Notes from the customer visit, for the design office.

The customer is a consumer brand that sells to cat and dog owners. We would build under contract and they put their name on it. They want a ball-shaped camera robot that drives about the home, with a charging dock, so that owners can look in on a pet, hear it and talk to it by phone. Volume: 100,000 sets a year.

What they need:
- Robot at most 110 mm long and wide, under 320 g, and able to pass under furniture with 100 mm clear.
- 0.5 m/s on a level floor, a 12 degree ramp, hard floors and short-pile rugs. The owner can look all round a room from one spot.
- If a dog bats it over, it gets upright by itself.
- A hand leaning on it: 100 N straight down on top.
- Full-HD picture, at least 100 degrees corner to corner, also in the dark. It notices furniture 1 m ahead.
- 5 hours on a charge. Their chosen electronics, with some driving, average 1.2 W at 3.7 V. Full again in 4 hours from their own 5 V, 2 A adapter with a USB-C plug.
- It returns to the dock alone from 1.5 m. Dock at most 140 mm square and 100 mm high. A chain or foil dropped on it must not get warm.
- Pet hair must not clog the drive. Owners reach the memory card without tools.
- The battery must come with UN 38.3 transport papers.

Price: they will pay 38 dollars ex works for robot and dock together, so every extra motor will be questioned.

For planning: we have our toolroom, press shop, board line, moulding hall, painting, pad printing and assembly. Outside we buy die castings, extrusions, turned and headed parts, springs, rubber, foam, harnesses, motors and cells.

---

**What the floor and the hand ask for**

I design for 282 g, or 2.77 N. A 12 degree ramp takes 2.77 × sin 12° = 0.58 N, and I allow a tenth of the weight, 0.28 N, for rolling. The hand is the large load: 100 N on top, which may come down on one side only. Furniture with 100 mm clear sets the height, and self-righting sets where the mass goes.

**A ball that drives without rolling**

A ball that rolls would carry its camera round with it. Two wheels and a sliding foot are cheap, but about half the weight then rests on the driven wheels. With friction of 0.5 on a dusty floor they pull 0.25 of the weight, and the ramp asks 0.31. Two tracks put all the weight to work, so I take tracks.

A full 95 mm ball above 18 mm tracks would stand 113 mm high. I cut it off underneath and sink the tracks into it. The ball's centre is then 39 mm above the floor and the top 89.2 mm.

To look round a room, a pan and tilt head needs two more motors, which the price rules out. The whole robot turns instead, with the tracks running against each other, and the camera is fixed 9 degrees upward. The tracks have no rollers between their end wheels, so the weight stands on four points, 16 mm ahead of and behind the middle. With friction of 0.8, turning takes up to 0.8 × 2.77 × 16 = 35 N mm. With 43 mm between tracks that is 0.82 N a track, or 6.9 mN m at the band's 8.4 mm radius, and 8.1 mN m with rolling.

**Two motors in 35 mm**

Between the tracks there are 35 mm. Two 20 mm motors end to end need 40 mm before any gear. So they lie side by side across the robot, one turned half round. The left sprocket is at the rear and the right one at the front, and both drives share every piece.

The motor is a brushed N30 can, 13,500 rpm free, 0.3 mN m rated and 1.4 mN m at stall. Two stages of 12 to 38 teeth and the sprocket's 24 teeth give 20.06 to 1. A 38-tooth transfer gear only bridges the height down to the sprocket.

- Rated torque at 80 percent efficiency: 0.3 × 20.06 × 0.8 = 4.8 mN m a side. The ramp asks (0.58 + 0.28) / 2 × 8.4 = 3.6 mN m.
- Speed: about 640 rpm under rolling load. One turn moves 14 lugs of 3.77 mm, so 0.56 m/s.
- Stall, without losses: 28 mN m, or 5.9 N on the sprocket's teeth at 4.8 mm radius.

The gears are moulded, module 0.4, acetal running against nylon at every mesh. Motor and both pins are pressed into an acetal plate, so each train is laid into the case as one unit. There are no encoders; an inertial sensor holds the heading.

**Hair and the way out of the gearbox**

The glass-filled nylon gear case and its PC-ABS lid, the chassis, shut the train in. The only openings to the track wells are filled by the sprockets' necks, with 0.3 mm round them inside a guard on the track carrier. The sprocket's flange covers that gap. Each track module comes off from below with two M2 screws.

**The hand's path to the floor**

If one track takes the whole 100 N, each wheel takes 50 N. The load stands 4 mm outside the carrier's boss, so the 2.5 mm axle sees 50 × 4 / 1.53 = 130 MPa, light for steel at 34 HRC. The PC-ABS boss is weakest at its root: 50 × 9.5 / 15.9 = 30 MPa. The carrier pivots on its outer edge, 1.9 mm beyond the screws and 5.4 mm inside the track's middle. Each screw is pulled with 100 × 5.4 / 1.9 / 2 = 142 N, hence brass inserts.

**Getting up again**

The centre of mass must lie below 39 mm; I aim for 35 mm. The cell would be good ballast, but along the keel the shell leaves only about 64 mm of length, and the cell has 68 mm. It lies across the robot at 37 mm instead. Three stamped steel plates, 27 g together, fill the keel about 29 mm below the ball's centre. They contribute 27 × 29 / 282 = 2.8 mm.

**Five hours, and a closed shell**

One 18650 cell of 2,500 mAh, with protection board, holds 9.25 Wh. With a fifth held back it gives 7.4 / 1.2 = 6.2 hours. A 14500 cell of about 3 Wh would give only 2 hours.

The shell has no vent. A linear charger at 1 A loses (5 − 3.7) × 1 = 1.3 W; a switching one loses about 0.5 W and keeps the inside roughly 15 K over the room, an estimate still to be tested. I take the switching one.

**One dark band for everything that sees**

Night lamps and homing receivers need infrared, and separate windows would each cost a piece. A band of smoked, infrared-passing polycarbonate covers them all. The camera, range sensor and signal lamps get their own windows. A black baffle and a foam ring keep the lamps' light out of the lens.

Bowl, belly and cap are ABS, with walls of about 2 mm, in the belly 1.3 to 1.8 mm. At 100,000 a year the plastic pieces are moulded, except the camera's flat acrylic window, which is cut from sheet, and the sheet metal is stamped. Bowl and visor leave their moulds along an axis tilted 18 degrees, which is also the way they go together. The cap sweeps back into a crest. Its hollow underside is a piece of its own, cemented on, since no core could leave the closed shape.

**Coming home**

The dock's beacon has three infrared lamps behind a mask. The middle beam opens about 4 degrees to each side; the outer beams leave a lane 11 mm wide, which the robot's rear receivers straddle. A raised pad between the tracks then guides it within about 0.6 mm. The charge plates are 6.4 mm wide and the contacts 4 mm, so 1.2 mm of error is allowed.

Each contact is a phosphor bronze leaf, 4 × 0.5 mm, with 33.5 mm free to bend. Pressed down 1.5 mm, it gives about 0.5 N. Live contacts would heat a chain, so a switch closes only when the dock finds the robot's 10 kΩ. Until then the contacts give at most 0.5 mA, which at 5 V is 2.5 mW.

Foil that slips under a charging robot could still take the adapter's full 5 × 2 = 10 W. So the dock must open the switch for 0.1 ms in every 10 ms and look for the 10 kΩ again. On the drive board a blocking transistor behind the resistor must keep the charger out of this reading, and 470 µF feed the charger's 1.2 A meanwhile, at a loss of 1.2 × 0.1 / 0.47 = 0.26 V. If the dock reads less than 8 kΩ, the switch stays open for at least 10 s. The foil has then had at most 10 W × 10 ms = 0.1 J, which warms a tenth of a gram of aluminium by about 1 K. A bridge too poor to be noticed, over 40 kΩ, takes 0.6 mW. This timing, the transistor and the capacitor aren't in the model yet.

**Wires, assembly and service**

No cable crosses a moving joint. Motors, speaker and cell have keyed plugs; flat cables serve camera and face board.

1. Lay both gear trains in the case, close it with the chassis and screw it into the bowl, which already holds grille and speaker.
2. Fit the belly with ballast and charge plates, then drive board and cell.
3. Add the frame with face and camera, then the main board.
4. Screw down the visor, plug in microphone and antenna with the cap lying beside it, and snap the cap on.
5. Screw in the track modules from below.

The cap's four snap legs are meant to let go by hand, and the card holder lies below. The microphone and antenna leads have two spare turns each for this.

**Check against the brief**

- Volume: the processes suit 100,000 a year.
- Size: met, 95 mm long and wide, 89.2 mm high.
- Mass: met at the design figure of 282 g; to be weighed.
- Speed: met at 3.7 V, 0.56 m/s. With the cell down to 3.4 V the sum gives about 0.51 m/s, which is too close to call: to be tested.
- Ramp: met, 3.6 of 4.8 mN m. Looking round: to be tested. On a grippy floor it asks up to 8.1 mN m, over the rated 4.8 but under the 22 at stall, so the motors stand it only for short turns.
- Rugs: to be tested. The bowl's skirts clear the floor by only 2.3 mm and the carriers' guards by 2 mm; if they drag, both must end higher.
- Self-righting: to be tested, above all from lying on the crest.
- 100 N: to be tested. The axles hold by calculation at 50 N a wheel. The bosses aren't shown to: their 30 MPa leaves out the sharp root, the axle's press fit and a load over one wheel. They need a fillet there and a fuller sum; the carriers' 1.4 mm plates, the inserts and the shells are open and must be worked out too.
- Picture: met by the bought module, 1920 × 1080 and 118 degrees. Night view, sound and furniture at 1 m: to be tested.
- Running time: met, 6.2 hours. Charging: about 3 hours at 1 A, to be tested.
- Dock size: met, 121 × 120 × 85 mm. The USB plug leaves at the back, so a straight one holds the dock off the wall.
- Homing from 1.5 m: to be tested. Chain or foil: met with no robot on the dock, where it gets 0.5 mA. While one charges it is open until the second look at the 10 kΩ is built in and tested; by calculation foil then gets at most 0.1 J before the switch opens.
- Hair: to be tested; it can still wind round the wheels outside the gearbox.
- Card without tools: to be tested. The cap has no screws, but the pull that frees its four legs is open.
- UN 38.3: the papers are a condition of buying the cell.
- Price: not costed; before release it must be, against the 38 dollars. Brushed motors, no camera head and no encoders serve it; 41 screws in robot and dock work against it.

One limit I accept: the robot is not sealed against water.

Another I can't accept: nothing looks straight down, so stairs need a gate, and if it is left open the robot can drop on someone or lie on a step underfoot. Before release it must get floor sensors that stop the tracks at an edge, and they add to the price. Looking straight down from under the ball, they would see the edge too late. With the mass 35 mm up and the front wheels 16 mm ahead of it, the robot tips if it brakes harder than 16 / 35 = 0.46 g, so from a full cell's 0.56 × 4.2 / 3.7 = 0.64 m/s it needs 45 mm to stop. The edge must be seen 16 + 45 = 61 mm ahead of the middle, plus the way it runs before it starts to brake, and the ball ends at 47.5 mm. Still to be worked out are the sensors' slant, their windows and wires at front and rear, and a trial on dark floors and rugs. Until then stopping at stairs is missed, and the model that follows doesn't have these sensors.

design.py (build123d, millimetres) builds the pieces and their assembly, and ends with product, the parts list, where each made piece names the folder of its shop programs. Its other words: bodies: what moves as one, the first standing still; joins: how the copies of a body hold; joints: a tree, each at 0 in the pose drawn; couples: gears, screws, belts and cables; rolls: how it runs on the floor; cables: drawn only; order: each copy with the way it comes from, and how far; show: about six seconds of the product at work; along: threaded on before the wire is fixed; beside: lies by the product; yearly: how many are made in a year; spec: the ratings, loads, sizes and flows of such a product; drives: what moves each axis. Part 1 of 3:

FILE: design.py
"""Ball-shaped pet camera robot on two rubber tracks, with its charging dock. The robot faces -x; its left side is -y."""
import math
from functools import cache

from build123d import *


# ---- Moulding and screws
DRAFT = 0.7
WALL, RIB = 2, 1.2  # shells; inner walls and ribs
BOSS_D, PILOT_D, CLEAR_D = 4.4, 1.6, 2.3  # for thread-forming screws of 2 mm
SMALL_BOSS_D, SMALL_PILOT_D, SMALL_CLEAR_D = 3.8, 1.35, 2  # for those of 1.7 mm
PILOT_DEPTH = 6
GLUE, PLAY = 0.05, 0.1  # a side: in seats that centre themselves, and in straight ones

# ---- Ball: bowl, visor and cap part along two wavy seams, given as (x, z) from the side
BALL_R, CENTRE_Z, BELLY_Z = 47.5, 39, 5.5
SPLIT_TILT, FACE_TILT, GRILLE_TILT = 18, 9, 4
CENTRE = Vector(0, 0, CENTRE_Z)
SPLIT = Plane(Location(CENTRE, (0, -SPLIT_TILT, 0)))  # the shells leave their moulds and go together along its normal
FACE = Plane(CENTRE, x_dir=(0, -1, 0), z_dir=Vector(-1, 0, 0).rotate(Axis.Y, FACE_TILT))  # its normal is the camera's axis
BACK = Plane(CENTRE, x_dir=(0, 1, 0), z_dir=Vector(1, 0, 0).rotate(Axis.Y, GRILLE_TILT))  # its normal is the speaker's axis
NAPE = Plane(CENTRE, x_dir=(0, 1, 0), z_dir=SPLIT.x_dir)  # its normal is the reset pin's way
FRONT = Plane(CENTRE, x_dir=(0, -1, 0), z_dir=-SPLIT.x_dir)  # its normal is the way of the side core that forms the visor's windows
LOWER_SEAM = [(-52, 20.6), (-45, 25.6), (-34, 33.4), (-22, 38.8), (0, 43.5), (22, 47.5), (45, 53.6), (52, 56)]
UPPER_SEAM = [(-52, 67), (-37, 70), (-24, 71.5), (-12, 70.7), (0, 68), (14, 65.3), (27, 64), (40, 64), (64, 65)]
TONGUE_R, TONGUE_H, THROAT_R, LAP_PLAY = 46.3, 1.6, 44.4, 0.15  # lap joint of bowl and visor
SIGHT_Y = (6, 17)  # the tongue stops here, so that the rear receivers see the dock
CHIN_X, CHIN_R, CHIN_RUN, CHIN_RISE = 4, 24, 20, 5.6  # the belly is flat within CHIN_R of a point behind the middle
WELL_X, WELL_Y, KEEL_Y, TAIL_Z, SHUT_LINE = 26.2, 27.3, 10.4, 22, 0.15
SKIRT_Z, NOTCH_Z, NOTCH_R = 2.3, 9.7, 3
BOWL_SCREWS = [(x, y) for x in (-16, 12) for y in (-32.5, 32.5)]
FLANGE_T, HATCH = 1.6, (-2, 29, 22)  # the visor's flange and its opening: from, to, half width
VISOR_SCREWS = [(-20.5, -15, 69.3), (-20.5, 15, 69.3), (27, 0, 61.9)]  # tops of the frame's posts
VISOR_PAD_T = 1.8

# Cap and crest: rows over the split plane of (height, front radius, half width, reach to the rear, fullness of the rear)
CREST_EDGE = 28
CAP_ROWS = [(CREST_EDGE, 38.4, 38.4, 59, 1.85), (30, 36.8, 36.9, 58.7, 1.85), (32.5, 34.6, 34.8, 56.6, 1.87), (36, 31, 31.4, 49.5, 1.9), (40.5, 25.2, 25.7, 37.5, 1.95),
            (44, 20, 20, 26.7, 2), (47, 13.5, 13, 16.6, 2), (48.6, 7.6, 7.3, 8.8, 2), (49.2, 3.4, 3.3, 3.8, 2), (49.35, 0.8, 0.8, 0.9, 2)]
CREST_ROWS = [(8, 46.8, 46.8, 46.8, 2), (11, 46.2, 46.2, 46.2, 2), (14, 45.4, 45.4, 45.6, 1.98), (17, 44.4, 44.4, 46, 1.93), (20, 43.1, 43.1, 47.6, 1.88),
              (23, 41.6, 41.6, 50.8, 1.85), (25.3, 40.2, 40.2, 55, 1.85), (26.8, 39.2, 39.2, 57.8, 1.85), CAP_ROWS[0]]
CREST_ROOM_ROWS = [(7, 45, 45, 45, 2), (11, 44.2, 44.2, 44.2, 2), (15, 43, 43, 43.6, 1.97), (19, 41.4, 41.4, 44.7, 1.9), (23, 39.4, 39.4, 47.9, 1.85),
                   (26, 37.5, 37.5, 52.6, 1.85), (29, 35.3, 35.3, 57.6, 1.85)]
CREST_GUIDES = [(51, 62, -0.7, 0.7), (29.3, 30.7, -36, -26.5), (29.3, 30.7, 26.5, 36)]
HOOKS_X, HOOK_Y, HOOK_W, HOOK_T, BARB = (6, 19), 24, 7, 1.1, 0.5
HOOK_PLAY, HOOK_TAPER, HOOK_FUNNEL = 0.2, 1.2, 0.8  # each leg stands in a notch of the hatch, and finds it from 1.3 mm aside
MIC_X, MIC_HOLE_D, MIC_SEAT = 19, 1.2, 43.9  # along and over the split plane
BOOT_D, BOOT_H, MIC_D, MIC_H, MIC_DUCT_D = 6, 2.4, 4, 1.5, 2.8
ANTENNA = (24, 6, 0.3)
ANTENNA_AT = (4, 10, 40)  # middle of the film, over the split plane
SLACK_X, SLACK_Y, SLACK_R, SLACK_TURNS, SLACK_PITCH = 3.5, 10.5, 9.5, 2, 6  # coils in the leads of microphone and antenna

# ---- Face, as (across, up) about the camera's axis; depths are measured from the ball's centre
LENS_RING_D, LENS_SEAT, LENS_WINDOW_D, LENS_WINDOW_T, LENS_WINDOW_AT = 13, 45.5, 10, 0.8, 46.5
LENS_GROOVE_R, GROOVE_W, GROOVE_DEPTH = 5.8, 0.4, 0.25  # the fine rings round lens and grille
RANGE_AT, RANGE_D = (0, 14), 9
RANGE = FACE.rotated((0, math.degrees(math.asin(RANGE_AT[1] / BALL_R)), 0))  # its normal goes through the middle of the range window
RANGE_TAPER, RANGE_SKEW, RANGE_POCKET = 29, 26, (2.6, 2.3)  # the window's seat; half width and top of its pocket
RANGE_BOARD_AT, RANGE_BOARD_T, RANGE_BOARD_W, RANGE_BOARD_SPAN = 41.4, 0.8, 9.2, (7.8, 15.7)
RANGE_SENSOR_H, RANGE_GAP = 1, 0.4  # VL53L3CX, and the air between it and its window
STACK_AT, STACK_PITCH, STACK_SOCKET_H, STACK_WAY = (0, 11.6), 1.27, 4.4, (7.2, 4.4)  # board stacker of 2 x 2 pins, and its way through the baffle
HEART_AT = (16.4, 11.3)
HEART = [(0, -7), (3.6, -4), (5.7, -0.2), (5.7, 3.2), (3.8, 5.8), (1.8, 5.8), (0, 3.9)]  # one half of the faceted outline
STATUS_AT, STATUS_PITCH, STATUS_SIZE = (-16.5, 11), 8, 6
LAMPS_AT = [(-13, -5), (13, -5)]  # infrared night lamps
HOMING_AT = (0, -11.5)  # front infrared receiver
LENS_FLANGE, LENS_TAPER, FRONT_DEPTH = 1.1, 29, 18
CAMERA_AT, CAMERA_T, CAMERA_HOLDER, CAMERA_BARREL_D, CAMERA_FRONT = 27.5, 1, 12, 9, 45
CAMERA_SCREWS = [(-8.5, 0), (8.5, 0)]
FACE_BOARD_AT, FACE_BOARD_T, FACE_BOARD_R, FACE_SCREWS = 31, 1, 28.5, [(-21.5, -2), (21.5, -2)]
FACE_BOARD_SPAN = (-15, 19.5)
HEART_TUBE_D, LAMP_BAY_D = 11.5, 7.6  # bores in the baffle; each night lamp lights 120 degrees from its bay
BAFFLE_WEB, BAFFLE_R, SEAL_AT, SEAL_D, SEAL_T = 34, 44, 43.4, 13.4, 2.4  # the visor squeezes the seal by 30 percent

# ---- Back: speaker grille and reset bezel
GRILLE_D, GRILLE_GROOVE_R, GRILLE_HOLE_D, GRILLE_RINGS = 20, 8.6, 1.2, [(2.4, 6), (4.8, 12), (7.2, 18)]
GRILLE_TAPER, SPIGOT_D, SPEAKER_D, SPEAKER_SEAT, SPEAKER_H = 24, 18, 20, 43, 4.2
BEZEL_D, BEZEL_EARS, RESET_HOLE_D = 6.4, (9.6, 1.6), 1.3  # its two ears lie in the seam

# ---- Tracks
GAUGE, WHEELBASE, TRACK_D, TRACK_W, TRACK_T = 43, 32, 18, 8, 1.2
AXLE_X, AXLE_Z = WHEELBASE / 2, TRACK_D / 2
DRUM_R, PITCH_R = TRACK_D / 2 - TRACK_T, TRACK_D / 2 - TRACK_T / 2
DRUM_TEETH, TRACK_LUGS, LUG_R, GROOVE_R = 14, 31, 0.8, 0.95  # drums and stretched track both have 3.77 mm pitch in the middle of the band
TRACK_BASE = WHEELBASE - 1.2  # as moulded; the wheels stretch it by 2 percent, to about 0.8 N a run
FLANGE_D, WHEEL_FACE, DISH_D, DISH_FLOOR = 17, 5.4, 14.6, 3.4
DRUM_END, INNER_FLANGE_T = TRACK_W / 2 + 0.2, 0.8  # the track runs between two flanges
DRUM_BORE, DRUM_FLOOR, HUB_D, HUB_END, CAP_SPIGOT_L, CAP_PRESS = 11.4, -2.7, 4.8, 2.3, 2.6, 0.06
AXLE_D, AXLE_HEAD, AXLE_BOSS_D, AXLE_PRESS, AXLE_GRIP, RUN_PLAY = 2.5, (4.4, 0.8), 5.4, 0.02, 6, 0.15
CARRIER_Y, CARRIER_T, STUB_Y, NECK_R, GUARD_R, GUARD_T = 10.6, 1.4, 17.5, 5.4, 5.7, 1.3
TRACK_SCREW_X, TRACK_SCREW_Y, INSERT_D, INSERT_L, LEDGE_T = 5, 14.2, 3, 3, 2

# ---- Gear train of the left track, 20.06 to 1; the right one is the same, turned half round
MODULE, PINION_TEETH, WHEEL_TEETH, SPROCKET_TEETH, SHIFT, THINNING = 0.4, 12, 38, 24, 0.3, 0.04
STAGE = MODULE * (PINION_TEETH + WHEEL_TEETH) / 2
TRAIN_Z = AXLE_Z + MODULE * (WHEEL_TEETH + SPROCKET_TEETH) / 2
MOTOR_X, PIN_X = AXLE_X - STAGE, (AXLE_X, AXLE_X + STAGE)
RATIO = (WHEEL_TEETH / PINION_TEETH) ** 2 * SPROCKET_TEETH / PINION_TEETH
MOTOR_Y, FIRST_Y, SECOND_Y, TRANSFER_Y, TRAIN_END = 6.5, 7.9, 10.1, 12.3, 14.7  # faces, outward from the centre plane
GEAR_W, END_PLAY, BORE_LEAD, PIN_D, PIN_L, PIN_Y = 1.8, 0.2, 0.3, 1.5, 12, 4.7
PINION_W, GEAR_WEB_T, WEB_GATE_R, GATE_SINK, GATE_STEP_X, PINION_DISH_D = GEAR_W + 0.1, 1.3, 4.5, 0.5, 0.5, 3.2  # every gate lies sunk under the thrust faces
MOTOR_PLATE_H, PIN_BOSS_D, PLATE_PRESS, SEAT_PLAY = 6.4, 3.6, 0.02, 0.05
MOTOR_D, MOTOR_FLATS, MOTOR_L, MOTOR_BOSS_D, SHAFT_D, SHAFT_FLAT = 12, 10, 20, 4, 1.5, 0.5  # N30 can
MOTOR_TAG_X, MOTOR_TAG_L = 3.5, 1.2

# ---- Gear case, chassis and frame
DECK_R, DECK_X, DECK_T, CHAMBER_R, TUB_Y, INSERT_WALL = 39.5, 37.5, 1.6, 8.3, 16.2, (7.3, 17)
DECK_Z, TUB_Z = TRAIN_Z - DECK_T, TRAIN_Z - CHAMBER_R - RIB
LID_SCREWS, LID_PEGS = [(24, 9), (-24, -9), (0, 33), (0, -33)], [(31, 19.5), (-31, -19.5)]
BELLY_SCREWS, BELLY_FLOOR, BELLY_SEAT_Z, TOWER_D = [(-20, 0), (23, 0)], 1.4, 10.3, 6.4
EAR_RISE, CHIMNEY = 0.9, (13.6, 19, -2.6, 5.6)  # the charge lead's plug passes through the shut gearbox
PLATE_X, PLATE_Y, PLATE_L, PLATE_W, PLATE_T, PLATE_R, PLATE_TAG_W, PLATE_TAG_H = 8.5, 3.8, 12, 6.4, 0.4, 0.5, 2.4, 5.5  # charge plates
PLATE_FACE, PLATE_PROUD = PLATE_L - 1.4, 0.2
TAG_WELL, TAG_WELL_T = (12.6, 15.8, 5.3), 0.9  # a wall keeps tags and solder from the ballast: from, to, half width
BALLAST_SPAN, BALLAST_W, BALLAST_T, BALLAST_PLATES = (-24, 29), 17.5, 1.5, 3
CELL_D, CELL_L, CELL_Z = 18.4, 68, 37  # 18650 with its protection board
POSTS, FRAME_Z, FRAME_T, APRON_X = [(x, y) for x in (-13, 13) for y in (-24, 24)], 47.2, 1.4, -22
CELL_PAD = (8, 44, 1.5)
DRIVE_BOARD_Z, DRIVE_BOARD_T, DRIVE_BOARD_SPAN, DRIVE_BOARD_R, DRIVE_SCREWS = 32.5, 1, (16.2, 36.5), 41.5, [(24, -22.5), (24, 22.5)]
DRIVE_BOARD_Y, DRIVE_RIB = 32, (20.5, 35, 1)  # a rib bears the board between the two large plugs: from, to, y
MAIN_BOARD_Z, MAIN_BOARD_T, MAIN_BOARD_R, MAIN_BOARD_FRONT, CABLE_NOTCHES = 50, 1.2, 40, -17.5, (-42, 42)
CHIP_AT, CHIP, THERMAL_PAD_T = (-1, 0), (10, 10, 0.9), 1.5
SPREADER, SPREADER_SCREWS = (16, 34, 1), [(CHIP_AT[0], -12), (CHIP_AT[0], 12)]
SPREADER_Z = MAIN_BOARD_Z + MAIN_BOARD_T + CHIP[2] + 0.75 * THERMAL_PAD_T

# ---- Dock, about the place of the docked robot: x runs to the tower, y across. Rows are (height, front, back, half width)
DOCK = Location((-31, 265, 0), (0, 0, 99))
FOOT_D, FOOT_H, BASE_T, BASE_FRONT, DOCK_FLOOR = 8, 0.5, 1.2, -9, 3
BASE_Z = FOOT_H + BASE_T
SLAB_ROWS = [(FOOT_H, -42, 79, 60), (1.4, -41.8, 78.9, 59.9), (2.3, -38, 78.6, 59.6), (DOCK_FLOOR, -29, 77.8, 58.8)]
TOWER_ROWS = [(2.6, 33, 76.6, 39), (4.5, 40, 76.1, 35), (8, 44, 75.6, 31.5), (14, 46.5, 75.1, 28.5), (24, 48, 74.4, 26), (42, 49, 73.2, 23.4), (62, 49.6, 72, 21.6), (88, 50.2, 70.7, 20)]
HORN_ROWS = [(2.5, -8, 46, 35, 57.6), (4.2, -3.5, 42, 39.5, 57.1), (7, -1, 39, 42.5, 56.7), (12, 0.5, 36, 44.3, 56.2), (20, 2, 32, 45.6, 55.5), (30, 4, 27.5, 46.5, 54.6),
             (37.5, 6.8, 23, 47.3, 53.7), (41.3, 10, 19.3, 48.2, 52.7), (42.7, 13.6, 15.6, 49.9, 50.9)]  # the last two: inner and outer side
SADDLE_AT, SADDLE_TURN = (41, 37), -30  # the ridge from a horn to the tower; its rows are (along, across, half width, height)
SADDLE_ROWS = [(-23, 3.6, 6, 25), (-17, 2.6, 9, 19), (-11, 1.2, 11.5, 13), (-4, 0, 13, 10.3), (4, -0.3, 13.5, 10), (11, -1, 13, 11.8), (17, -2, 11.5, 16), (22, -3.2, 9.5, 22), (26, -4, 8, 27)]
PAD_ROWS = [(2.4, -6, 52, 14.6), (4, -2.5, 51.5, 10.7), (6, -0.8, 51, 9.1), (7, 1, 50.5, 8.1)]  # the track carriers pass it by 0.6 mm
DOCK_WALL, DOCK_DROP = 1.8, 1.3  # the hollow lies so far inside and under the skin
TOWER_H, TOWER_CAP_T = 85, 1.6  # the top is a cap of its own, through which the beacon goes in
WINDOW_Z, WINDOW_H, WINDOW_END, WINDOW_T = 67, 10.5, 65.5, 1
PIPE_AT, PIPE_D = (66, 0), 2
BEACON_BOARD_Z, BEACON_SCREWS, BEACON_SPIGOT_D, DIVIDER_Z = 70, [(64, -11), (64, 11)], 3, 63.8
LAMP_X, LAMP_Y, LAMP_TURN, MASK_X, SLIT_W, FIN_Y, FIN_END = 61.5, 5.5, 30, 53.2, 1, 1.7, 63.2  # the beacon's lamps and their shades
CONTACT_W, CONTACT_T, CONTACT_R, CONTACT_Z, CONTACT_TOP, CONTACT_SLOPE = 4, 0.5, 1.5, 4.7, 9.8, 70
CONTACT_REST_X, CONTACT_SCREW_X, CONTACT_END = 42, 48.5, 58  # the root is soldered to the USB board
USB_BOARD_SPAN, USB_BOARD_Y, USB_SCREWS, DOCK_BOARD_T = (54, 72.5), 16, [(68.5, -12), (68.5, 12)], 1
USB_BOARD_Z = CONTACT_Z - DOCK_BOARD_T
USB_PEGS, BEACON_PEGS, PEG_D = [(56.5, -13.5), (56.5, 13.5)], [(66.2, -6.8), (66.2, 6.8)], 1.5  # holes for the pegs that locate the boards
USB_PILOT_D, USB_CLEAR_D = 1.1, 1.7  # for screws of 1.4 mm
WEIGHT_Z, WEIGHT_T, WEIGHT_PLATES, WEIGHT_POSTS = 14, 2, 3, [(65, -18.7), (65, 18.7)]
BASE_SCREWS, BASE_SEAT_Z = [(43, -35.8), (43, 35.8), (65, -26.5), (65, 26.5)], 2.1
FEET = [(-22, -42), (-22, 42), (55, -38), (55, 38)]

# ---- Connectors. Series: pitch, width over the outer poles, depth, height, height with the plug
SERIES = {"SH": (1, 3, 2.9, 4.25, 6.3), "PH": (2, 5.9, 5, 6.6, 8.6), "U.FL": (0, 2.6, 2.6, 1.25, 2.5)}
BOARD_TOPS = {"Drive board": Pos(0, 0, DRIVE_BOARD_Z + DRIVE_BOARD_T), "Main board": Pos(0, 0, MAIN_BOARD_Z + MAIN_BOARD_T),
              "USB board": DOCK * Pos(0, 0, USB_BOARD_Z + DOCK_BOARD_T), "Beacon board": DOCK * Pos(0, 0, BEACON_BOARD_Z) * Rot(180, 0, 0)}
SOCKETS = {  # board, series, poles, x, y; the poles lie along y
    "cell": ("Drive board", "PH", 3, 20, 6.4), "charge": ("Drive board", "PH", 2, 20, -4.4), "left motor": ("Drive board", "SH", 2, 19, 15.8), "right motor": ("Drive board", "SH", 2, 19, -15.8),
    "drive harness": ("Drive board", "SH", 6, 31.5, 14.6), "main harness": ("Main board", "SH", 6, 19.6, 24.3), "speaker": ("Main board", "SH", 2, 19.6, -24.3),
    "microphone": ("Main board", "SH", 2, 14, -14), "antenna": ("Main board", "U.FL", 1, 11.5, 15),
    "beacon feed": ("USB board", "SH", 6, 62, 0), "beacon": ("Beacon board", "SH", 6, 66, 0)}
CAMERA_FLAT_Y, FACE_FLAT_Y, FACE_FLAT_V = 4.5, -8.8, 11.5  # mouths of the flat cables' sockets

BOTTOM = (Align.CENTER, Align.CENTER, Align.MIN)
TOP = (Align.CENTER, Align.CENTER, Align.MAX)
SIDES = (Rot(0, 0, 0), Rot(0, 0, 180))  # left and right drive


# ---------------------------------------------------------------- shared shapes
def block(x0, x1, y0, y1, z0, z1, draft=DRAFT):
    """A box with the given outline at z0, which narrows by its draft toward z1."""
    with BuildPart() as box:
        with BuildSketch(Plane.XY.offset(z0)):
            with Locations(((x0 + x1) / 2, (y0 + y1) / 2)):
                Rectangle(abs(x1 - x0), abs(y1 - y0))
        extrude(amount=z1 - z0, taper=draft)
    return box.part


def post(at, d, root, tip, on=Plane.XY, draft=DRAFT):
    """A drafted round boss or core pin, d across at its tip."""
    length = abs(tip - root)
    foot = Plane(on.from_local_coords((*at[:2], root)), x_dir=on.x_dir, z_dir=on.z_dir * math.copysign(1, tip - root))
    return Solid.make_cone(d / 2 + length * math.tan(math.radians(draft)), d / 2, length, foot) if draft else Solid.make_cylinder(d / 2, length, foot)


def hole(at, d, start, end, on=Plane.XY):
    return post(at, d, start, end, on, draft=0)


def pilot(at, d, mouth, end, on=Plane.XY):
    """The cored hole of a thread-forming screw, d across at half its depth."""
    return post(at, d - abs(end - mouth) * math.tan(math.radians(DRAFT)), mouth, end, on)


def ball(radius):
    return Solid.make_sphere(radius, SPLIT)


@cache
def under(seam, lift=0.0):
    """All that lies under a seam."""
    with BuildPart() as side:
        with BuildSketch(Plane.XZ):
            with BuildLine():
                line = Spline([(x, z + lift) for x, z in seam])
                Polyline(line @ 1, (seam[-1][0], -60), (seam[0][0], -60), line @ 0)
            make_face()
        extrude(amount=70, both=True)
    return side.part


def under_lower(lift=0.0):
    return under(tuple(LOWER_SEAM), lift)


def under_upper(lift=0.0):
    return under(tuple(UPPER_SEAM), lift)


def oval(z, x0, x1, y0, y1, fullness=(2, 2), widest=None, count=32):
    """A closed outline at height z, widest at x = widest. Fullness, front and rear: 2 is an ellipse, 4 nearly square."""
    xm, ym, points = (x0 + x1) / 2 if widest is None else widest, (y0 + y1) / 2, []
    for k in range(count):
        c, s = math.cos(k * math.tau / count), math.sin(k * math.tau / count)
        n = fullness[c > 0]
        r = (abs(c) ** n + abs(s) ** n) ** (-1 / n)
        points.append(Vector(xm + r * c * (x1 - xm if c > 0 else xm - x0), ym + r * s * (y1 - ym), z))
    return Wire([Edge.make_spline(points, periodic=True, parameters=list(range(count + 1)))])


def even(rows, count):
    """Rows at even steps, on curves that pass through the given ones without overshooting them."""
    steps = [math.hypot(b[0] - a[0], max(abs(v - u) for u, v in zip(a[1:], b[1:]))) for a, b in zip(rows, rows[1:])]
    rates = [[(v - u) / h for u, v in zip(a, b)] for a, b, h in zip(rows, rows[1:], steps)]
    slopes = [rates[0], *([2 * p * q / (p + q) if p * q > 0 else 0 for p, q in zip(a, b)] for a, b in zip(rates, rates[1:])), rates[-1]]
    out = []
    for i in range(count):
        s, k = i * sum(steps) / (count - 1), 0
        while k < len(steps) - 1 and s > steps[k]:
            s, k = s - steps[k], k + 1
        t, h = s / steps[k], steps[k]
        out.append([(1 + 2 * t) * (1 - t) ** 2 * a + t * (1 - t) ** 2 * h * p + t * t * (3 - 2 * t) * b + t * t * (t - 1) * h * q
                    for a, b, p, q in zip(rows[k], rows[k + 1], slopes[k], slopes[k + 1])])
    return out


def head(rows, size=1.0):
    """A smooth body through rows of the cap or crest, scaled about the ball's centre."""
    return Solid.make_loft([SPLIT * oval(z * size, -front * size, rear * size, -half * size, half * size, (2, n), 0) for z, front, half, rear, n in even(rows, 14)])


def teeth(count, shift, gap_first=False):
    """Involute spur teeth of 20 degrees, with a tooth or a gap on +x."""
    pitch, pressure = MODULE * count / 2, math.radians(20)
    base, tip, root = pitch * math.cos(pressure), pitch + MODULE * (1 + shift), pitch - MODULE * (1.25 - shift)
    involute = lambda r: math.tan(math.acos(min(base / r, 1))) - math.acos(min(base / r, 1))
    half = lambda r: (MODULE * (math.pi / 2 + 2 * shift * math.tan(pressure)) - THINNING) / (2 * pitch) + involute(pitch) - involute(r)
    radii, edges = (root, (root + tip) / 2, tip), []
    for k in range(count):
        at = lambda r, side, n=0: Vector(r, 0).rotate(Axis.Z, math.degrees((k + n + gap_first / 2) * math.tau / count + side * half(r)))
        edges += [Edge.make_three_point_arc(*(at(r, -1) for r in radii)), Edge.make_line(at(tip, -1), at(tip, 1)),
                  Edge.make_three_point_arc(*(at(r, 1) for r in radii[::-1])), Edge.make_line(at(root, 1), at(root, -1, 1))]
    return Face(Wire(edges))


def turned(points, on=Plane.XY):
    """A body of revolution through (radius, height) points."""
    with BuildPart() as body:
        with BuildSketch(Plane(on.origin, x_dir=on.x_dir, z_dir=-on.y_dir)):
            with BuildLine():
                Polyline(*points, close=True)
            make_face()
        revolve(axis=Axis(on.origin, on.z_dir))
    return body.part


# ---------------------------------------------------------------- shells
def under_belly(lift=0.0):
    """What the ball loses to its flat belly and rounded chin."""
    with BuildPart() as sole:
        with BuildSketch(Plane.XZ):
            with BuildLine():
                flat = Line((CHIN_X, BELLY_Z + lift), (CHIN_X + CHIN_R, BELLY_Z + lift))
                chin = TangentArc(flat @ 1, (CHIN_X + CHIN_R + CHIN_RUN, BELLY_Z + lift + CHIN_RISE), tangent=(1, 0))
                Polyline(chin @ 1, ((chin @ 1).X, -12), (CHIN_X, -12), flat @ 0)
            make_face()
        revolve(axis=Axis((CHIN_X, 0, 0), (0, 0, 1)))
    return sole.part


def bowl_room():
    """The bowl's hollow: a ball below, a drafted throat above."""
    inner = BALL_R - WALL
    with BuildPart() as room:
        with BuildSketch(Plane(CENTRE, x_dir=SPLIT.x_dir, z_dir=-SPLIT.y_dir)):
            with BuildLine():
                arc = RadiusArc((0, -inner), (THROAT_R, -math.sqrt(inner**2 - THROAT_R**2)), -inner)
                Polyline(arc @ 1, (THROAT_R + 0.5, 20), (0, 20), arc @ 0)
            make_face()
        revolve(axis=Axis(CENTRE, SPLIT.z_dir))
        add(under_belly(WALL) & block(-60, 0, -WELL_Y - 1, WELL_Y + 1, -12, 20, 0), mode=Mode.SUBTRACT)
        add(block(-WELL_X - 1.6, 60, -WELL_Y - 1.7, WELL_Y + 1.7, -2, DECK_Z), mode=Mode.SUBTRACT)  # walls round the track wells
    return room.part


def cone_seat(d, taper, on=Plane.XY):
    """A seat that is d across on the ball's skin, and tapers enough to leave a side core that comes at a slant.."""
    skin = math.sqrt(BALL_R**2 - d**2 / 4)
    return post((0, 0), d - 8 * math.tan(math.radians(taper)), skin + 2, skin - 4, on, taper)


def ring_groove(radius, skin):
    """A fine V groove in a face that lies at this height."""
    return turned([(radius - GROOVE_W, skin + GROOVE_DEPTH), (radius, skin - GROOVE_DEPTH), (radius + GROOVE_W, skin + GROOVE_DEPTH)])


def on_split(x, y, z):
    """A plane through the point, square to the shells' pull."""
    return Plane((x, y, z), x_dir=SPLIT.x_dir, z_dir=SPLIT.z_dir)


def make_bowl():
    with BuildPart() as tongue:
        add(ball(TONGUE_R))
        add(under_lower(TONGUE_H), mode=Mode.INTERSECT)
        add([SPLIT * block(30, 52, side * SIGHT_Y[0], side * SIGHT_Y[1], 10, -5) for side in (-1, 1)], mode=Mode.SUBTRACT)
    with BuildPart() as chin:
        add(under_belly())
        add(block(-WELL_X + 0.3, 60, -60, 60, -20, 20, 0), mode=Mode.SUBTRACT)
    with BuildPart() as bosses:
        add([post((0, 0), BOSS_D, -14, 2, on_split(x, y, DECK_Z)) for x, y in BOWL_SCREWS])
        split(bisect_by=Plane.XY.offset(DECK_Z), keep=Keep.BOTTOM)
        add(ball(BALL_R - WALL / 2), mode=Mode.INTERSECT)
    with BuildPart() as opening:  # for belly and tracks; its front corners blend the skirts into the chin
        with BuildSketch(Plane.XY.offset(-2.5)) as plan:
            with Locations((-WELL_X - 0.3, 0)):
                Rectangle(90, 2 * WELL_Y + 0.6, align=(Align.MIN, Align.CENTER))
            fillet(plan.vertices().group_by(Axis.X)[0], NOTCH_R)
        extrude(amount=TAIL_Z + 2.5, taper=DRAFT)
    with BuildPart() as bowl:
        add(ball(BALL_R))
        add(under_lower(), mode=Mode.INTERSECT)
        add(tongue.part)
        add(bowl_room(), mode=Mode.SUBTRACT)
        add(chin.part, mode=Mode.SUBTRACT)
        add(opening.part, mode=Mode.SUBTRACT)
        with BuildSketch(Plane.XZ):  # the skirts end in an arc, clear of the floor
            with BuildLine():
                arc = ThreePointArc((-WELL_X + 0.2, NOTCH_Z), (0, SKIRT_Z), (WELL_X - 0.2, NOTCH_Z))
                Polyline(arc @ 1, (WELL_X + 9, 4), (WELL_X + 9, -12), (-WELL_X - 9, -12), (-WELL_X - 9, 0), (-WELL_X + 0.2, 0), arc @ 0)
            make_face()
        extrude(amount=BALL_R, both=True, mode=Mode.SUBTRACT)
        add(block(-WELL_X - 2.5, 0, -TUB_Y - 0.4, TUB_Y + 0.4, TAIL_Z, TUB_Z - 0.2), mode=Mode.SUBTRACT)  # room for the gear case
        add(bosses.part)
        add([pilot((0, 0), PILOT_D, 2, -PILOT_DEPTH - 2.5, on_split(x, y, DECK_Z)) for x, y in BOWL_SCREWS], mode=Mode.SUBTRACT)
        add(cone_seat(GRILLE_D + 2 * GLUE, GRILLE_TAPER, BACK), mode=Mode.SUBTRACT)
        add(bezel_notch(1), mode=Mode.SUBTRACT)
    return bowl.part


def bezel_notch(side):
    """Half of the reset bezel's seat, open toward the other shell."""
    with BuildPart() as notch:
        with BuildSketch(NAPE.offset(42)):
            Circle(BEZEL_D / 2 + GLUE)
            with Locations((0, side * (2 - BEZEL_EARS[1] / 2 - PLAY))):
                Rectangle(BEZEL_EARS[0] + 2 * PLAY, 4)
        extrude(amount=8)
    return notch.part


def on_skin(at, du=0.0, dv=0.0):
    """A point of the face on the ball's skin, as the side core sees it."""
    u, v = at[0] + du, at[1] + dv
    return tuple(FRONT.to_local_coords(FACE.from_local_coords((u, v, math.sqrt(BALL_R**2 - u * u - v * v)))))[:2]


def heart_outline(grow=0.0):
    with BuildSketch() as heart:
        Polygon(*[on_skin(HEART_AT, u, v) for u, v in [*HEART, *[(-u, v) for u, v in HEART[-2:0:-1]]]], align=None)
        if grow:
            offset(amount=grow)
    return heart.sketch


def status_outline(grow=0.0):
    """The camera lamp, a rounded square, and the radio lamp, a fan."""
    middle, half = STATUS_PITCH / 2, STATUS_SIZE / 2
    with BuildSketch() as lamps:
        Polygon(*[on_skin(STATUS_AT, middle + u * half, v * half) for u, v in ((-1, -1), (1, -1), (1, 1), (-1, 1))], align=None)
        with BuildLine():
            arc = ThreePointArc(*[on_skin(STATUS_AT, u - middle, v) for u, v in ((half + 0.3, 1.2), (0, 2.6), (-half - 0.3, 1.2))])
            Polyline(arc @ 1, on_skin(STATUS_AT, -middle, -2.4), arc @ 0)
        make_face()
        fillet(lamps.vertices(), 0.5)
        if grow:
            offset(amount=grow)
    return lamps.sketch


def range_seat(d):
    """The range window's taper, d across on the skin. It leans, so that it leaves the side core and sets the window upright.."""
    skin, taper, skew = math.sqrt(BALL_R**2 - d**2 / 4), math.tan(math.radians(RANGE_TAPER)), math.tan(math.radians(RANGE_SKEW))
    return Solid.make_loft([Wire.make_circle(d / 2 - depth * taper, Plane((0, depth * skew, skin - depth))) for depth in (-1, 3)], ruled=True)


def seam_height(x):
    """How far the upper seam lies over the split plane, at x along it."""
    seam = Edge.make_spline([SPLIT.to_local_coords(Vector(u, 0, z)) for u, z in UPPER_SEAM])
    return (seam & Plane.YZ.offset(x)).Z


def hook_notch(x, side):
    """A notch in the side of the hatch that holds one of the cap's legs fore and aft, with a funnel at its mouth.."""
    half = HOOK_W / 2 + HOOK_PLAY
    rise = (seam_height(x + half) - seam_height(x - half)) / (2 * half)
    outline = lambda grow, lift: Wire.make_polygon([(x + u * (half + grow), side * y, seam_height(x) + rise * u * (half + grow) + lift)
                                                    for u, y in ((-1, HATCH[2] - 2), (1, HATCH[2] - 2), (1, HOOK_Y + grow), (-1, HOOK_Y + grow))])
    return SPLIT * Solid.make_loft([outline(0, -4), outline(0, -HOOK_FUNNEL), outline(HOOK_FUNNEL + 0.6, 0.6)], ruled=True)


def make_visor():
    front, rear, half = HATCH
    with BuildPart() as room:
        add(ball(BALL_R - WALL))
        add(under_upper(-FLANGE_T), mode=Mode.INTERSECT)
    with BuildPart() as rebate:
        add(ball(TONGUE_R + LAP_PLAY))
        add(under_lower(TONGUE_H + 0.2), mode=Mode.INTERSECT)
    with BuildPart() as visor:
        add(ball(BALL_R))
        add(under_upper(), mode=Mode.INTERSECT)
        add(under_lower(), mode=Mode.SUBTRACT)
        add(room.part, mode=Mode.SUBTRACT)
        add(rebate.part, mode=Mode.SUBTRACT)
        add(SPLIT * block(front, rear, -half, half, 10, 40, 0), mode=Mode.SUBTRACT)  # hatch under the cap
        add([hook_notch(x, side) for x in HOOKS_X for side in (-1, 1)], mode=Mode.SUBTRACT)
        for x, y, z in VISOR_SCREWS:  # level screw pads
            seat = on_split(x, y, z + VISOR_PAD_T / 2)
            add(hole((0, 0), 6.6, -4, 4, seat) & block(x - 6, x + 6, y - 6, y + 6, z, z + VISOR_PAD_T, 0))
            add(hole((0, 0), 5.4, -4, 6, seat) & block(x - 6, x + 6, y - 6, y + 6, z + VISOR_PAD_T, z + 5, 0), mode=Mode.SUBTRACT)
            add(hole((0, 0), CLEAR_D + 0.3, -4, 4, seat), mode=Mode.SUBTRACT)
        with BuildSketch(FRONT.offset(FRONT_DEPTH)):
            add([heart_outline(PLAY), status_outline(PLAY)])
        extrude(amount=25, mode=Mode.SUBTRACT)
        add(RANGE * range_seat(RANGE_D + 2 * GLUE), mode=Mode.SUBTRACT)
        add(cone_seat(LENS_RING_D + 2 * GLUE, LENS_TAPER, FACE), mode=Mode.SUBTRACT)
        add(bezel_notch(-1), mode=Mode.SUBTRACT)
    return visor.part


def seam_band(y, depth):
    """An upright outline that follows the upper seam."""
    top, bottom = (Edge.make_spline([Vector(x, y, z - drop) for x, z in UPPER_SEAM]) for drop in (0, depth))
    return Wire([top, Edge.make_line(top @ 1, bottom @ 1), bottom, Edge.make_line(bottom @ 0, top @ 0)])


def cap_hooks():
    """Four pointed snap legs catch in the notches of the visor's hatch."""
    half, legs = HOOK_W / 2, []
    grooves = [Solid.make_loft([seam_band(side * (HOOK_Y + out), FLANGE_T + 0.05 + out) for out in (-0.1, 2)], ruled=True) for side in (-1, 1)]
    with BuildPart() as hooks:
        for x in HOOKS_X:
            tip = seam_height(x + half) - FLANGE_T - 2.9
            with BuildSketch(Plane(SPLIT.from_local_coords((x, 0, 0)), x_dir=SPLIT.x_dir, z_dir=-SPLIT.y_dir)):
                edge = [(half - HOOK_TAPER, tip - 0.2), (half, tip + 2.4), (half + 0.3, 47)]
                Polygon(*edge, *[(-u, v) for u, v in edge[::-1]], align=None)
            blade = extrude(amount=40, both=True, mode=Mode.PRIVATE)
            for side in (-1, 1):
                with BuildSketch(Plane(SPLIT.from_local_coords((x, 0, 0)), x_dir=(0, side, 0), z_dir=SPLIT.x_dir * side)):
                    Polygon((HOOK_Y - HOOK_T, tip), (HOOK_Y - 0.5, tip), (HOOK_Y + BARB, tip + 2), (HOOK_Y + BARB + 0.22, 46), (HOOK_Y - HOOK_T - 0.25, 46), align=None)
                legs.append(extrude(amount=HOOK_W, both=True, mode=Mode.PRIVATE) & blade)
        add(legs)
        add(grooves, mode=Mode.SUBTRACT)
    return hooks.part


@cache
def cap_body(depth=0.0):
    return head(CAP_ROWS, 1 - depth / 52)


def make_cap():
    x, y, z = ANTENNA_AT
    with BuildPart() as inside:
        add(cap_hooks())
        add(post((MIC_X, 0), BOOT_D + 2.2, 50, MIC_SEAT - BOOT_H, SPLIT))
        add(SPLIT * block(x - ANTENNA[0] / 2 - 1, x + ANTENNA[0] / 2 + 1, y + ANTENNA[2] / 2 - 0.06, y + 1.45, 49, z - ANTENNA[1] / 2 - 0.5, 0.6))
    with BuildPart() as guides:  # they centre the crest while its solvent cement sets
        add([SPLIT * block(*rib, CREST_EDGE + 9, CREST_EDGE - 1.2, 0.6) for rib in CREST_GUIDES])
        add(cap_body(WALL / 2) + head(CREST_ROOM_ROWS), mode=Mode.INTERSECT)
        add(SPLIT * block(0, 70, -50, 50, CREST_EDGE, CREST_EDGE - 2, 0) - head(CREST_ROOM_ROWS).translate(SPLIT.z_dir * 0.2), mode=Mode.SUBTRACT)
    with BuildPart() as room:
        add(cap_body(WALL))
        add(inside.part, mode=Mode.SUBTRACT)
    with BuildPart() as cap:
        add(cap_body())
        add(under_upper(), mode=Mode.SUBTRACT)
        add(room.part, mode=Mode.SUBTRACT)
        add(inside.part & SPLIT * block(-40, 60, -40, 40, 0, 34, 0))
        add(guides.part)
        add([hole((MIC_X, 0), BOOT_D, 30, MIC_SEAT, SPLIT), hole((MIC_X, 0), MIC_HOLE_D, 30, 55, SPLIT)], mode=Mode.SUBTRACT)
        add(post((MIC_X, 0), MIC_HOLE_D + 0.4, MIC_SEAT, MIC_SEAT + 1.4, SPLIT, 23), mode=Mode.SUBTRACT)  # funnel to the microphone
    return cap.part


def make_crest():
    """The hollow underside of the cap's crest; it is a piece of its own, cemented on, since no core could leave it"""
    with BuildPart() as crest:
        add(head(CREST_ROWS))
        add(under_upper(), mode=Mode.SUBTRACT)
        add(head(CREST_ROOM_ROWS), mode=Mode.SUBTRACT)
    return crest.part


def belly_body(inset=0.0):
    """The keel between the tracks and the tail behind them."""
    with BuildPart() as plan:
        add(block(-WELL_X + SHUT_LINE + inset, 40, inset - KEEL_Y, KEEL_Y - inset, 12, 0))
        add(block(WELL_X + inset, 60, -40, 40, 23, 0))
    with BuildPart() as body:
        add(ball(BALL_R - 1.4 * inset))
        add(under_belly(BELLY_FLOOR * inset / 1.3), mode=Mode.SUBTRACT)
        add(plan.part, mode=Mode.INTERSECT)
    return body.part


def make_belly():
    tag_x, (x0, x1, half) = PLATE_X + PLATE_L / 2 - PLATE_T / 2, TAG_WELL
    with BuildPart() as belly:
        add(belly_body())
        add(belly_body(1.3), mode=Mode.SUBTRACT)
        add(block(-60, 60, SHUT_LINE - WELL_Y, WELL_Y - SHUT_LINE, TAIL_Z - SHUT_LINE, 0), mode=Mode.INTERSECT)
        add(block(-60, WELL_X + 3, -TUB_Y - 0.3, TUB_Y + 0.3, 25, TUB_Z), mode=Mode.SUBTRACT)  # the walls end under the gear case
        add(hole((0, 0), 2 * DECK_R + 1.6, DECK_Z - 0.1, 25), mode=Mode.SUBTRACT)
        with Locations(*[(x, 0, BELLY_Z + 1) for x in (-12, -2, 27.8)]):  # ribs keep the ballast off the charge plates
            Box(RIB, 2 * KEEL_Y - 2, TUB_Z - BALLAST_PLATES * BALLAST_T - BELLY_Z - 1, align=BOTTOM)
        for at in BELLY_SCREWS:
            add(post(at, TOWER_D, BELLY_Z + 1, TUB_Z))
            add([post(at, 4.1, BELLY_Z - 1, BELLY_SEAT_Z), hole(at, CLEAR_D, BELLY_Z, TUB_Z)], mode=Mode.SUBTRACT)
        add(block(x0 - TAG_WELL_T, x1 + TAG_WELL_T, -half - TAG_WELL_T, half + TAG_WELL_T, BELLY_Z + 1, TUB_Z - 0.1, 0.6))
        add(block(x0, x1, -half, half, TUB_Z, BELLY_Z + BELLY_FLOOR, 0.6), mode=Mode.SUBTRACT)
        for y in (-PLATE_Y, PLATE_Y):  # seats and slots for the charge plates
            with Locations((PLATE_X, y, BELLY_Z)):
                Box(PLATE_L + 0.2, PLATE_W + 0.2, PLATE_T - PLATE_PROUD, align=BOTTOM, mode=Mode.SUBTRACT)
            with Locations((tag_x - 0.3, y, BELLY_Z)):
                Box(1.2, PLATE_TAG_W + 0.2, 3, align=BOTTOM, mode=Mode.SUBTRACT)
    return belly.part


# ---------------------------------------------------------------- windows and fittings; z is the axis, the origin the ball's centre
def face_lens(outline, flange):
    """A window that lies flush in the visor, with a flange behind it."""
    with BuildPart() as rim:
        extrude(flange, amount=BALL_R, dir=(0, 0, 1))
        Sphere(BALL_R - WALL, rotation=(90, 0, 0), mode=Mode.INTERSECT)
    with BuildPart() as lens:
        extrude(outline, amount=BALL_R + 1, dir=(0, 0, 1))
        Sphere(BALL_R, rotation=(90, 0, 0), mode=Mode.INTERSECT)
        add(rim.part)
        Sphere(BALL_R - WALL - LENS_FLANGE, rotation=(90, 0, 0), mode=Mode.SUBTRACT)
    return lens.part


def lens_flange(outline):
    box = outline.bounding_box()
    with BuildSketch() as flange:
        with Locations(box.center()):
            RectangleRounded(box.size.X + 1.8, box.size.Y + 1.2, 2)
    return flange.sketch


def make_heart_lens():
    return face_lens(heart_outline(), heart_outline(0.8))


def make_status_lens():
    return face_lens(status_outline(), lens_flange(status_outline()))


def make_range_window():
    """The floor of its pocket is flat and parallel to the sensor, 1.8 mm under the skin. As a wedge of 17 degrees it turns the beam 9 degrees down, to level,
    and its skin's reflection misses the receiver."""
    (half, top), floor = RANGE_POCKET, RANGE_BOARD_AT + RANGE_BOARD_T + RANGE_SENSOR_H + RANGE_GAP
    with BuildPart() as pocket:
        add(block(-half, half, -half, top, 44, BALL_R, 2))
        split(bisect_by=Plane(RANGE.location.inverse() * FACE.offset(floor).location), keep=Keep.BOTTOM)
    with BuildPart() as window:
        add(range_seat(RANGE_D))
        Sphere(BALL_R, rotation=(90, 0, 0), mode=Mode.INTERSECT)
        Sphere(BALL_R - WALL, rotation=(90, 0, 0), mode=Mode.SUBTRACT)
        add(pocket.part, mode=Mode.SUBTRACT)
    return window.part


def make_lens_ring():
    outer, window, field = LENS_RING_D / 2, LENS_WINDOW_D / 2 + 0.15, 4.2  # the bore clears the lens's 118 degrees
    with BuildPart() as ring:
        add(turned([(field - 0.05, LENS_SEAT), (outer + 1, LENS_SEAT), (outer + 1, BALL_R - 1.4), (outer - 0.3, BALL_R - 0.1), (window + 0.2, BALL_R - 0.1),
                    (window, BALL_R - 0.3), (window, LENS_WINDOW_AT), (field, LENS_WINDOW_AT)]))
        add(cone_seat(LENS_RING_D, LENS_TAPER), mode=Mode.INTERSECT)
        add(ring_groove(LENS_GROOVE_R, BALL_R - 0.1), mode=Mode.SUBTRACT)
    return ring.part


def make_lens_window():
    with BuildPart() as window:
        Cylinder(LENS_WINDOW_D / 2, LENS_WINDOW_T, align=BOTTOM)
    return window.part


def make_grille():
    with BuildPart() as chamber:
        add(post((0, 0), SPIGOT_D - 2.1, SPEAKER_SEAT - 1, BALL_R))
        Sphere(BALL_R - 1.4, rotation=(90, 0, 0), mode=Mode.INTERSECT)
    with BuildPart() as grille:
        add(cone_seat(GRILLE_D, GRILLE_TAPER))
        add(hole((0, 0), SPIGOT_D, SPEAKER_SEAT, BALL_R))  # carries the speaker
        split(bisect_by=Plane.XY.offset(SPEAKER_SEAT))
        Sphere(BALL_R, rotation=(90, 0, 0), mode=Mode.INTERSECT)
        add(chamber.part, mode=Mode.SUBTRACT)
        add(ring_groove(GRILLE_GROOVE_R, math.sqrt(BALL_R**2 - GRILLE_GROOVE_R**2)), mode=Mode.SUBTRACT)
        add(block(SPIGOT_D / 2 - 2, SPIGOT_D / 2 + 1, -1.2, 1.2, SPEAKER_SEAT - 1, SPEAKER_SEAT + 0.3), mode=Mode.SUBTRACT)  # notch for the gate's stub
        with BuildSketch(Plane.XY.offset(SPEAKER_SEAT)):
            Circle(GRILLE_HOLE_D / 2)
            for radius, count in GRILLE_RINGS:
                with PolarLocations(radius, count):
                    Circle(GRILLE_HOLE_D / 2)
        extrude(amount=6, mode=Mode.SUBTRACT)
    return grille.part


def make_reset_bezel():
    """It guides the pin onto the recessed power and reset switch."""
    inner, r, pin = THROAT_R - 0.1, BEZEL_D / 2, RESET_HOLE_D / 2
    with BuildPart() as bezel:
        add(turned([(pin, inner - 1), (r + 1, inner - 1), (r + 1, inner), (r, inner), (r, BALL_R - 0.2), (r - 0.3, BALL_R + 0.1), (r - 1, BALL_R + 0.1), (pin, BALL_R - 1.6)]))
        add([block(side * (r - 0.5), side * BEZEL_EARS[0] / 2, -BEZEL_EARS[1] / 2, BEZEL_EARS[1] / 2, inner - 1, BALL_R - 0.2, 0.6) for side in (-1, 1)])
    return bezel.part


def baffle_seat(at):
    """Where the head of a screw through baffle and face board bears."""
    return Plane(FACE.from_local_coords((*at, FACE_BOARD_AT + FACE_BOARD_T / 2)) + Vector(-4.3, 0, 0), x_dir=(0, -1, 0), z_dir=(-1, 0, 0))

def make_baffle():
    """Light-tight tubes between the face board and the visor."""
    foot, (u, v) = FACE_BOARD_AT + FACE_BOARD_T, STATUS_AT
    (su, sv), (wide, high) = STACK_AT, STACK_WAY
    with BuildPart() as baffle:
        with BuildSketch(Plane.XY.offset(BAFFLE_WEB)):
            with Locations((0, 2.5)):
                RectangleRounded(49, 17, 5)
        extrude(amount=RIB)
        add(post(HEART_AT, HEART_TUBE_D + 2, foot, BALL_R))
        add(block(u - 8.4, u + 8.4, v - 4.2, v + 4.2, foot, BALL_R))
        add([post(at, BOSS_D + 0.4, BAFFLE_WEB, foot) for at in FACE_SCREWS])
        add([post(at, SMALL_BOSS_D, BAFFLE_WEB, CAMERA_AT + CAMERA_T) for at in CAMERA_SCREWS])
        for at in FACE_SCREWS:  # sloping seats for the two level screws
            add(hole((at[0], at[1] - 0.4), 4, BAFFLE_WEB, BAFFLE_WEB + 4) - Plane(FACE.location.inverse() * baffle_seat(at).location) * block(-5, 5, -5, 5, 0, 5, 0))
        add([hole(at, LAMP_BAY_D, foot, BALL_R) for at in LAMPS_AT], mode=Mode.SUBTRACT)
        Sphere(BAFFLE_R, rotation=(90, 0, 0), mode=Mode.INTERSECT)
        add(post((0, 0), CAMERA_BARREL_D + 3.4, BAFFLE_WEB, SEAL_AT))
        add(block(su - wide / 2 - RIB, su + wide / 2 + RIB, sv - high / 2 - RIB, sv + high / 2 + RIB, foot, RANGE_BOARD_AT))
        add([post(at, d - 0.3, BALL_R, foot - 1) for at, d in [(HEART_AT, HEART_TUBE_D), ((0, 0), CAMERA_BARREL_D + 0.6)]], mode=Mode.SUBTRACT)
        add(block(su - wide / 2, su + wide / 2, sv - high / 2, sv + high / 2, RANGE_BOARD_AT, foot - 1), mode=Mode.SUBTRACT)
        for side in (-1, 1):
            add(block(u + side * 0.45, u + side * 7.3, v - 3.1, v + 3.1, BALL_R, foot - 1), mode=Mode.SUBTRACT)
        add([pilot(at, SMALL_PILOT_D, CAMERA_AT, CAMERA_AT + CAMERA_T + 5) for at in CAMERA_SCREWS], mode=Mode.SUBTRACT)
        with BuildSketch(Plane.XY.offset(foot)):
            with Locations(*[(u, v - 0.4) for u, v in FACE_SCREWS]):
                SlotCenterToCenter(0.6, SMALL_CLEAR_D, rotation=90)
        extrude(amount=6, mode=Mode.SUBTRACT)
    return baffle.part


def make_light_seal():
    with BuildPart() as seal:
        Cylinder(SEAL_D / 2, SEAL_T, align=BOTTOM)
        Cylinder(CAMERA_BARREL_D / 2, SEAL_T, align=BOTTOM, mode=Mode.SUBTRACT)
    return seal.part


def make_mic_boot():
    with BuildPart() as boot:
        bore, outer, duct = 0.94 * MIC_D / 2, BOOT_D / 2 + 0.12, MIC_DUCT_D / 2
        add(turned([(bore, 0), (outer, 0), (outer, BOOT_H - 0.4), (outer - 0.35, BOOT_H), (duct, BOOT_H), (duct, MIC_H + 0.3), (bore, MIC_H + 0.3)]))
    return boot.part


# ---------------------------------------------------------------- drive; z is the axis and points outward
def shaft_section(grow=0.0):
    with BuildSketch() as section:
        Circle(SHAFT_D / 2 + grow)
        with Locations((0, SHAFT_FLAT + grow)):
            Rectangle(3, 2, align=(Align.CENTER, Align.MIN), mode=Mode.SUBTRACT)
    return section.sketch


def make_pinion():  # the flat of the motor's shaft drives it
    with BuildPart() as pinion:
        with BuildSketch():
            add(teeth(PINION_TEETH, SHIFT))
            add(shaft_section(-0.02), mode=Mode.SUBTRACT)
        extrude(amount=PINION_W)
        add(hole((0, 0), PINION_DISH_D, PINION_W, PINION_W - GATE_SINK), mode=Mode.SUBTRACT)  # a dish for the gate
    return pinion.part


def led_bore(d, mouth, end):
    """A bore along z with a lead-in at its mouth."""
    lead = math.copysign(BORE_LEAD, end - mouth)
    return turned([(0, mouth), (d / 2 + BORE_LEAD, mouth), (d / 2, mouth + lead), (d / 2, end), (0, end)])


def make_motor_plate():
    """Motor and both pins are pressed into it, and the gears go on over the pins: the train is laid in the case as one unit.."""
    with BuildPart() as plate:
        with BuildSketch(Plane.XY.offset(MOTOR_Y)):
            with Locations((PIN_X[0], 0)):
                SlotCenterToCenter(2 * STAGE, MOTOR_PLATE_H)
        extrude(amount=RIB)
        add([post((x, 0), PIN_BOSS_D, MOTOR_Y, PIN_Y) for x in PIN_X])
        add([Pos(x, 0) * led_bore(PIN_D - PLATE_PRESS, MOTOR_Y + RIB, PIN_Y) for x in PIN_X], mode=Mode.SUBTRACT)
        add(Pos(MOTOR_X, 0) * led_bore(MOTOR_BOSS_D - PLATE_PRESS, MOTOR_Y, MOTOR_Y + RIB), mode=Mode.SUBTRACT)
    return plate.part


def spur_gear(start, wheel, width, end, pinion):
    """A wheel, with or without a hub from start and a pinion up to end, that runs on a pin; z is measured from the centre plane."""
    with BuildPart() as gear:
        extrude(Pos(0, 0, wheel) * teeth(WHEEL_TEETH, -SHIFT, gap_first=True), amount=width, dir=(0, 0, 1))
        add(turned([(3.2, wheel), (5.9, wheel), (5.7, wheel + width - GEAR_WEB_T), (3.4, wheel + width - GEAR_WEB_T)]), mode=Mode.SUBTRACT)  # even web
        if pinion:
            extrude(Pos(0, 0, wheel + width) * teeth(PINION_TEETH, SHIFT), amount=end - wheel - width, dir=(0, 0, 1))
        if start < wheel:
            add(hole((0, 0), 3.6, start, wheel))
            add(block(GATE_STEP_X, 2, -2, 2, start, start + GATE_SINK, 0), mode=Mode.SUBTRACT)  # a step for the gate
        add(led_bore(PIN_D + RUN_PLAY, start, end), mode=Mode.SUBTRACT)
    return gear.part


def make_first_gear():
    return spur_gear(FIRST_Y, FIRST_Y, GEAR_W, TRANSFER_Y - END_PLAY, pinion=True)


def make_second_gear():
    return spur_gear(FIRST_Y, SECOND_Y, GEAR_W, TRAIN_END, pinion=True)


def make_transfer_gear():  # reaches down to the sprocket
    return spur_gear(TRANSFER_Y, TRANSFER_Y, TRAIN_END - TRANSFER_Y, TRAIN_END, pinion=False)


def track_wheel(geared):
    """A toothed drum on its inner flange; z = 0 is the middle of the track."""
    back, stub, bore, seat = -DRUM_END - INNER_FLANGE_T, STUB_Y + 0.1 - GAUGE / 2, DRUM_BORE / 2, DRUM_END - CAP_SPIGOT_L
    with BuildPart() as wheel:
        add(post((0, 0), 2 * DRUM_R - 0.1, -DRUM_END, DRUM_END, draft=0.6))
        add([post(tuple(at.position), 2 * GROOVE_R - 0.1, DRUM_END, -DRUM_END, draft=0.6) for at in PolarLocations(DRUM_R, DRUM_TEETH)], mode=Mode.SUBTRACT)
        add(hole((0, 0), FLANGE_D, back, -DRUM_END))
        if geared:  # the neck turns in the opening of gear case and guard, and the flange covers that gap
            neck = TRAIN_END + 0.5 - GAUGE / 2
            add(hole((0, 0), 2 * NECK_R, neck, back))
            extrude(Pos(0, 0, neck) * teeth(SPROCKET_TEETH, SHIFT, gap_first=True), amount=GAUGE / 2 + neck - TRANSFER_Y, dir=(0, 0, -1))
        add(turned([(0, DRUM_END), (0, HUB_END), (HUB_D / 2, HUB_END), (HUB_D / 2 + 0.1, DRUM_FLOOR), (bore - 0.1, DRUM_FLOOR), (bore, seat), (bore, DRUM_END)]), mode=Mode.SUBTRACT)
        add([post((0, 0), AXLE_BOSS_D + 0.7, -GAUGE / 2 + CARRIER_Y, stub), led_bore(AXLE_D + RUN_PLAY, HUB_END, back)], mode=Mode.SUBTRACT)
    return wheel.part


def make_hub_cap():
    """The wheel's dished face and outer flange. It is pressed into the drum once the track is on, and the axle's head keeps it there."""
    outer, tip, bore, under = (DRUM_BORE + CAP_PRESS) / 2, DRUM_END - CAP_SPIGOT_L, AXLE_D / 2 + RUN_PLAY, HUB_END + 0.1
    with BuildPart() as cap:
        with BuildSketch(Plane.XZ) as section:
            with BuildLine():
                dish = RadiusArc((AXLE_HEAD[0] / 2 + 0.2, DISH_FLOOR), (DISH_D / 2, WHEEL_FACE), 8)
                Polyline(dish @ 1, (FLANGE_D / 2, WHEEL_FACE), (FLANGE_D / 2, DRUM_END), (outer, DRUM_END), (outer, tip + 0.3), (outer - 0.3, tip), (outer - 1, tip),
                         (outer - 1.1, DISH_FLOOR - 0.1), (HUB_D / 2 + 0.4, under), (bore, under), (bore, DISH_FLOOR), dish @ 0)
            make_face()
            fillet(section.vertices().sort_by_distance((FLANGE_D / 2, WHEEL_FACE, 0))[0], 0.5)
        revolve(axis=Axis.Z)
    return cap.part


def make_sprocket():
    return track_wheel(geared=True)


def make_idler():
    return track_wheel(geared=False)


def lug_place(k):
    """Lug k, counted from the sprocket's end at one pitch along the middle of the band."""
    along = abs(k) * (math.tau * PITCH_R + 2 * TRACK_BASE) / TRACK_LUGS
    run = min(max(along - math.pi * PITCH_R / 2, 0), TRACK_BASE)
    turn = (along - run) / PITCH_R
    return TRACK_BASE / 2 - run + DRUM_R * math.cos(turn), math.copysign(DRUM_R * math.sin(turn), k)


def make_track():
    """Drawn at its free length, so that it reaches into both drums."""
    with BuildPart() as track:
        with BuildSketch():
            SlotCenterToCenter(TRACK_BASE, TRACK_D)
        extrude(amount=TRACK_W / 2, both=True)
        fillet(track.edges().group_by(Axis.Z)[0] + track.edges().group_by(Axis.Z)[-1], 0.5)
        with BuildSketch():
            SlotCenterToCenter(TRACK_BASE, 2 * DRUM_R)
            with Locations(*[lug_place(k - TRACK_LUGS // 2) for k in range(TRACK_LUGS)]):  # driving lugs
                Circle(LUG_R, mode=Mode.SUBTRACT)
        extrude(amount=TRACK_W, both=True, mode=Mode.SUBTRACT)
    return track.part


AXLE_L = GAUGE / 2 + DISH_FLOOR + 0.15 - CARRIER_Y


def make_axle():
    """A headed and hardened pin; its knurled end is pressed into the carrier."""
    r, (head_d, head_h) = AXLE_D / 2, AXLE_HEAD
    with BuildPart() as axle:
        add(turned([(0, -AXLE_L), (r - 0.2, -AXLE_L), (r, 0.4 - AXLE_L), (r, 0), (head_d / 2, 0), (head_d / 2, head_h - 0.3), (head_d / 2 - 0.3, head_h), (0, head_h)]))
    return axle.part
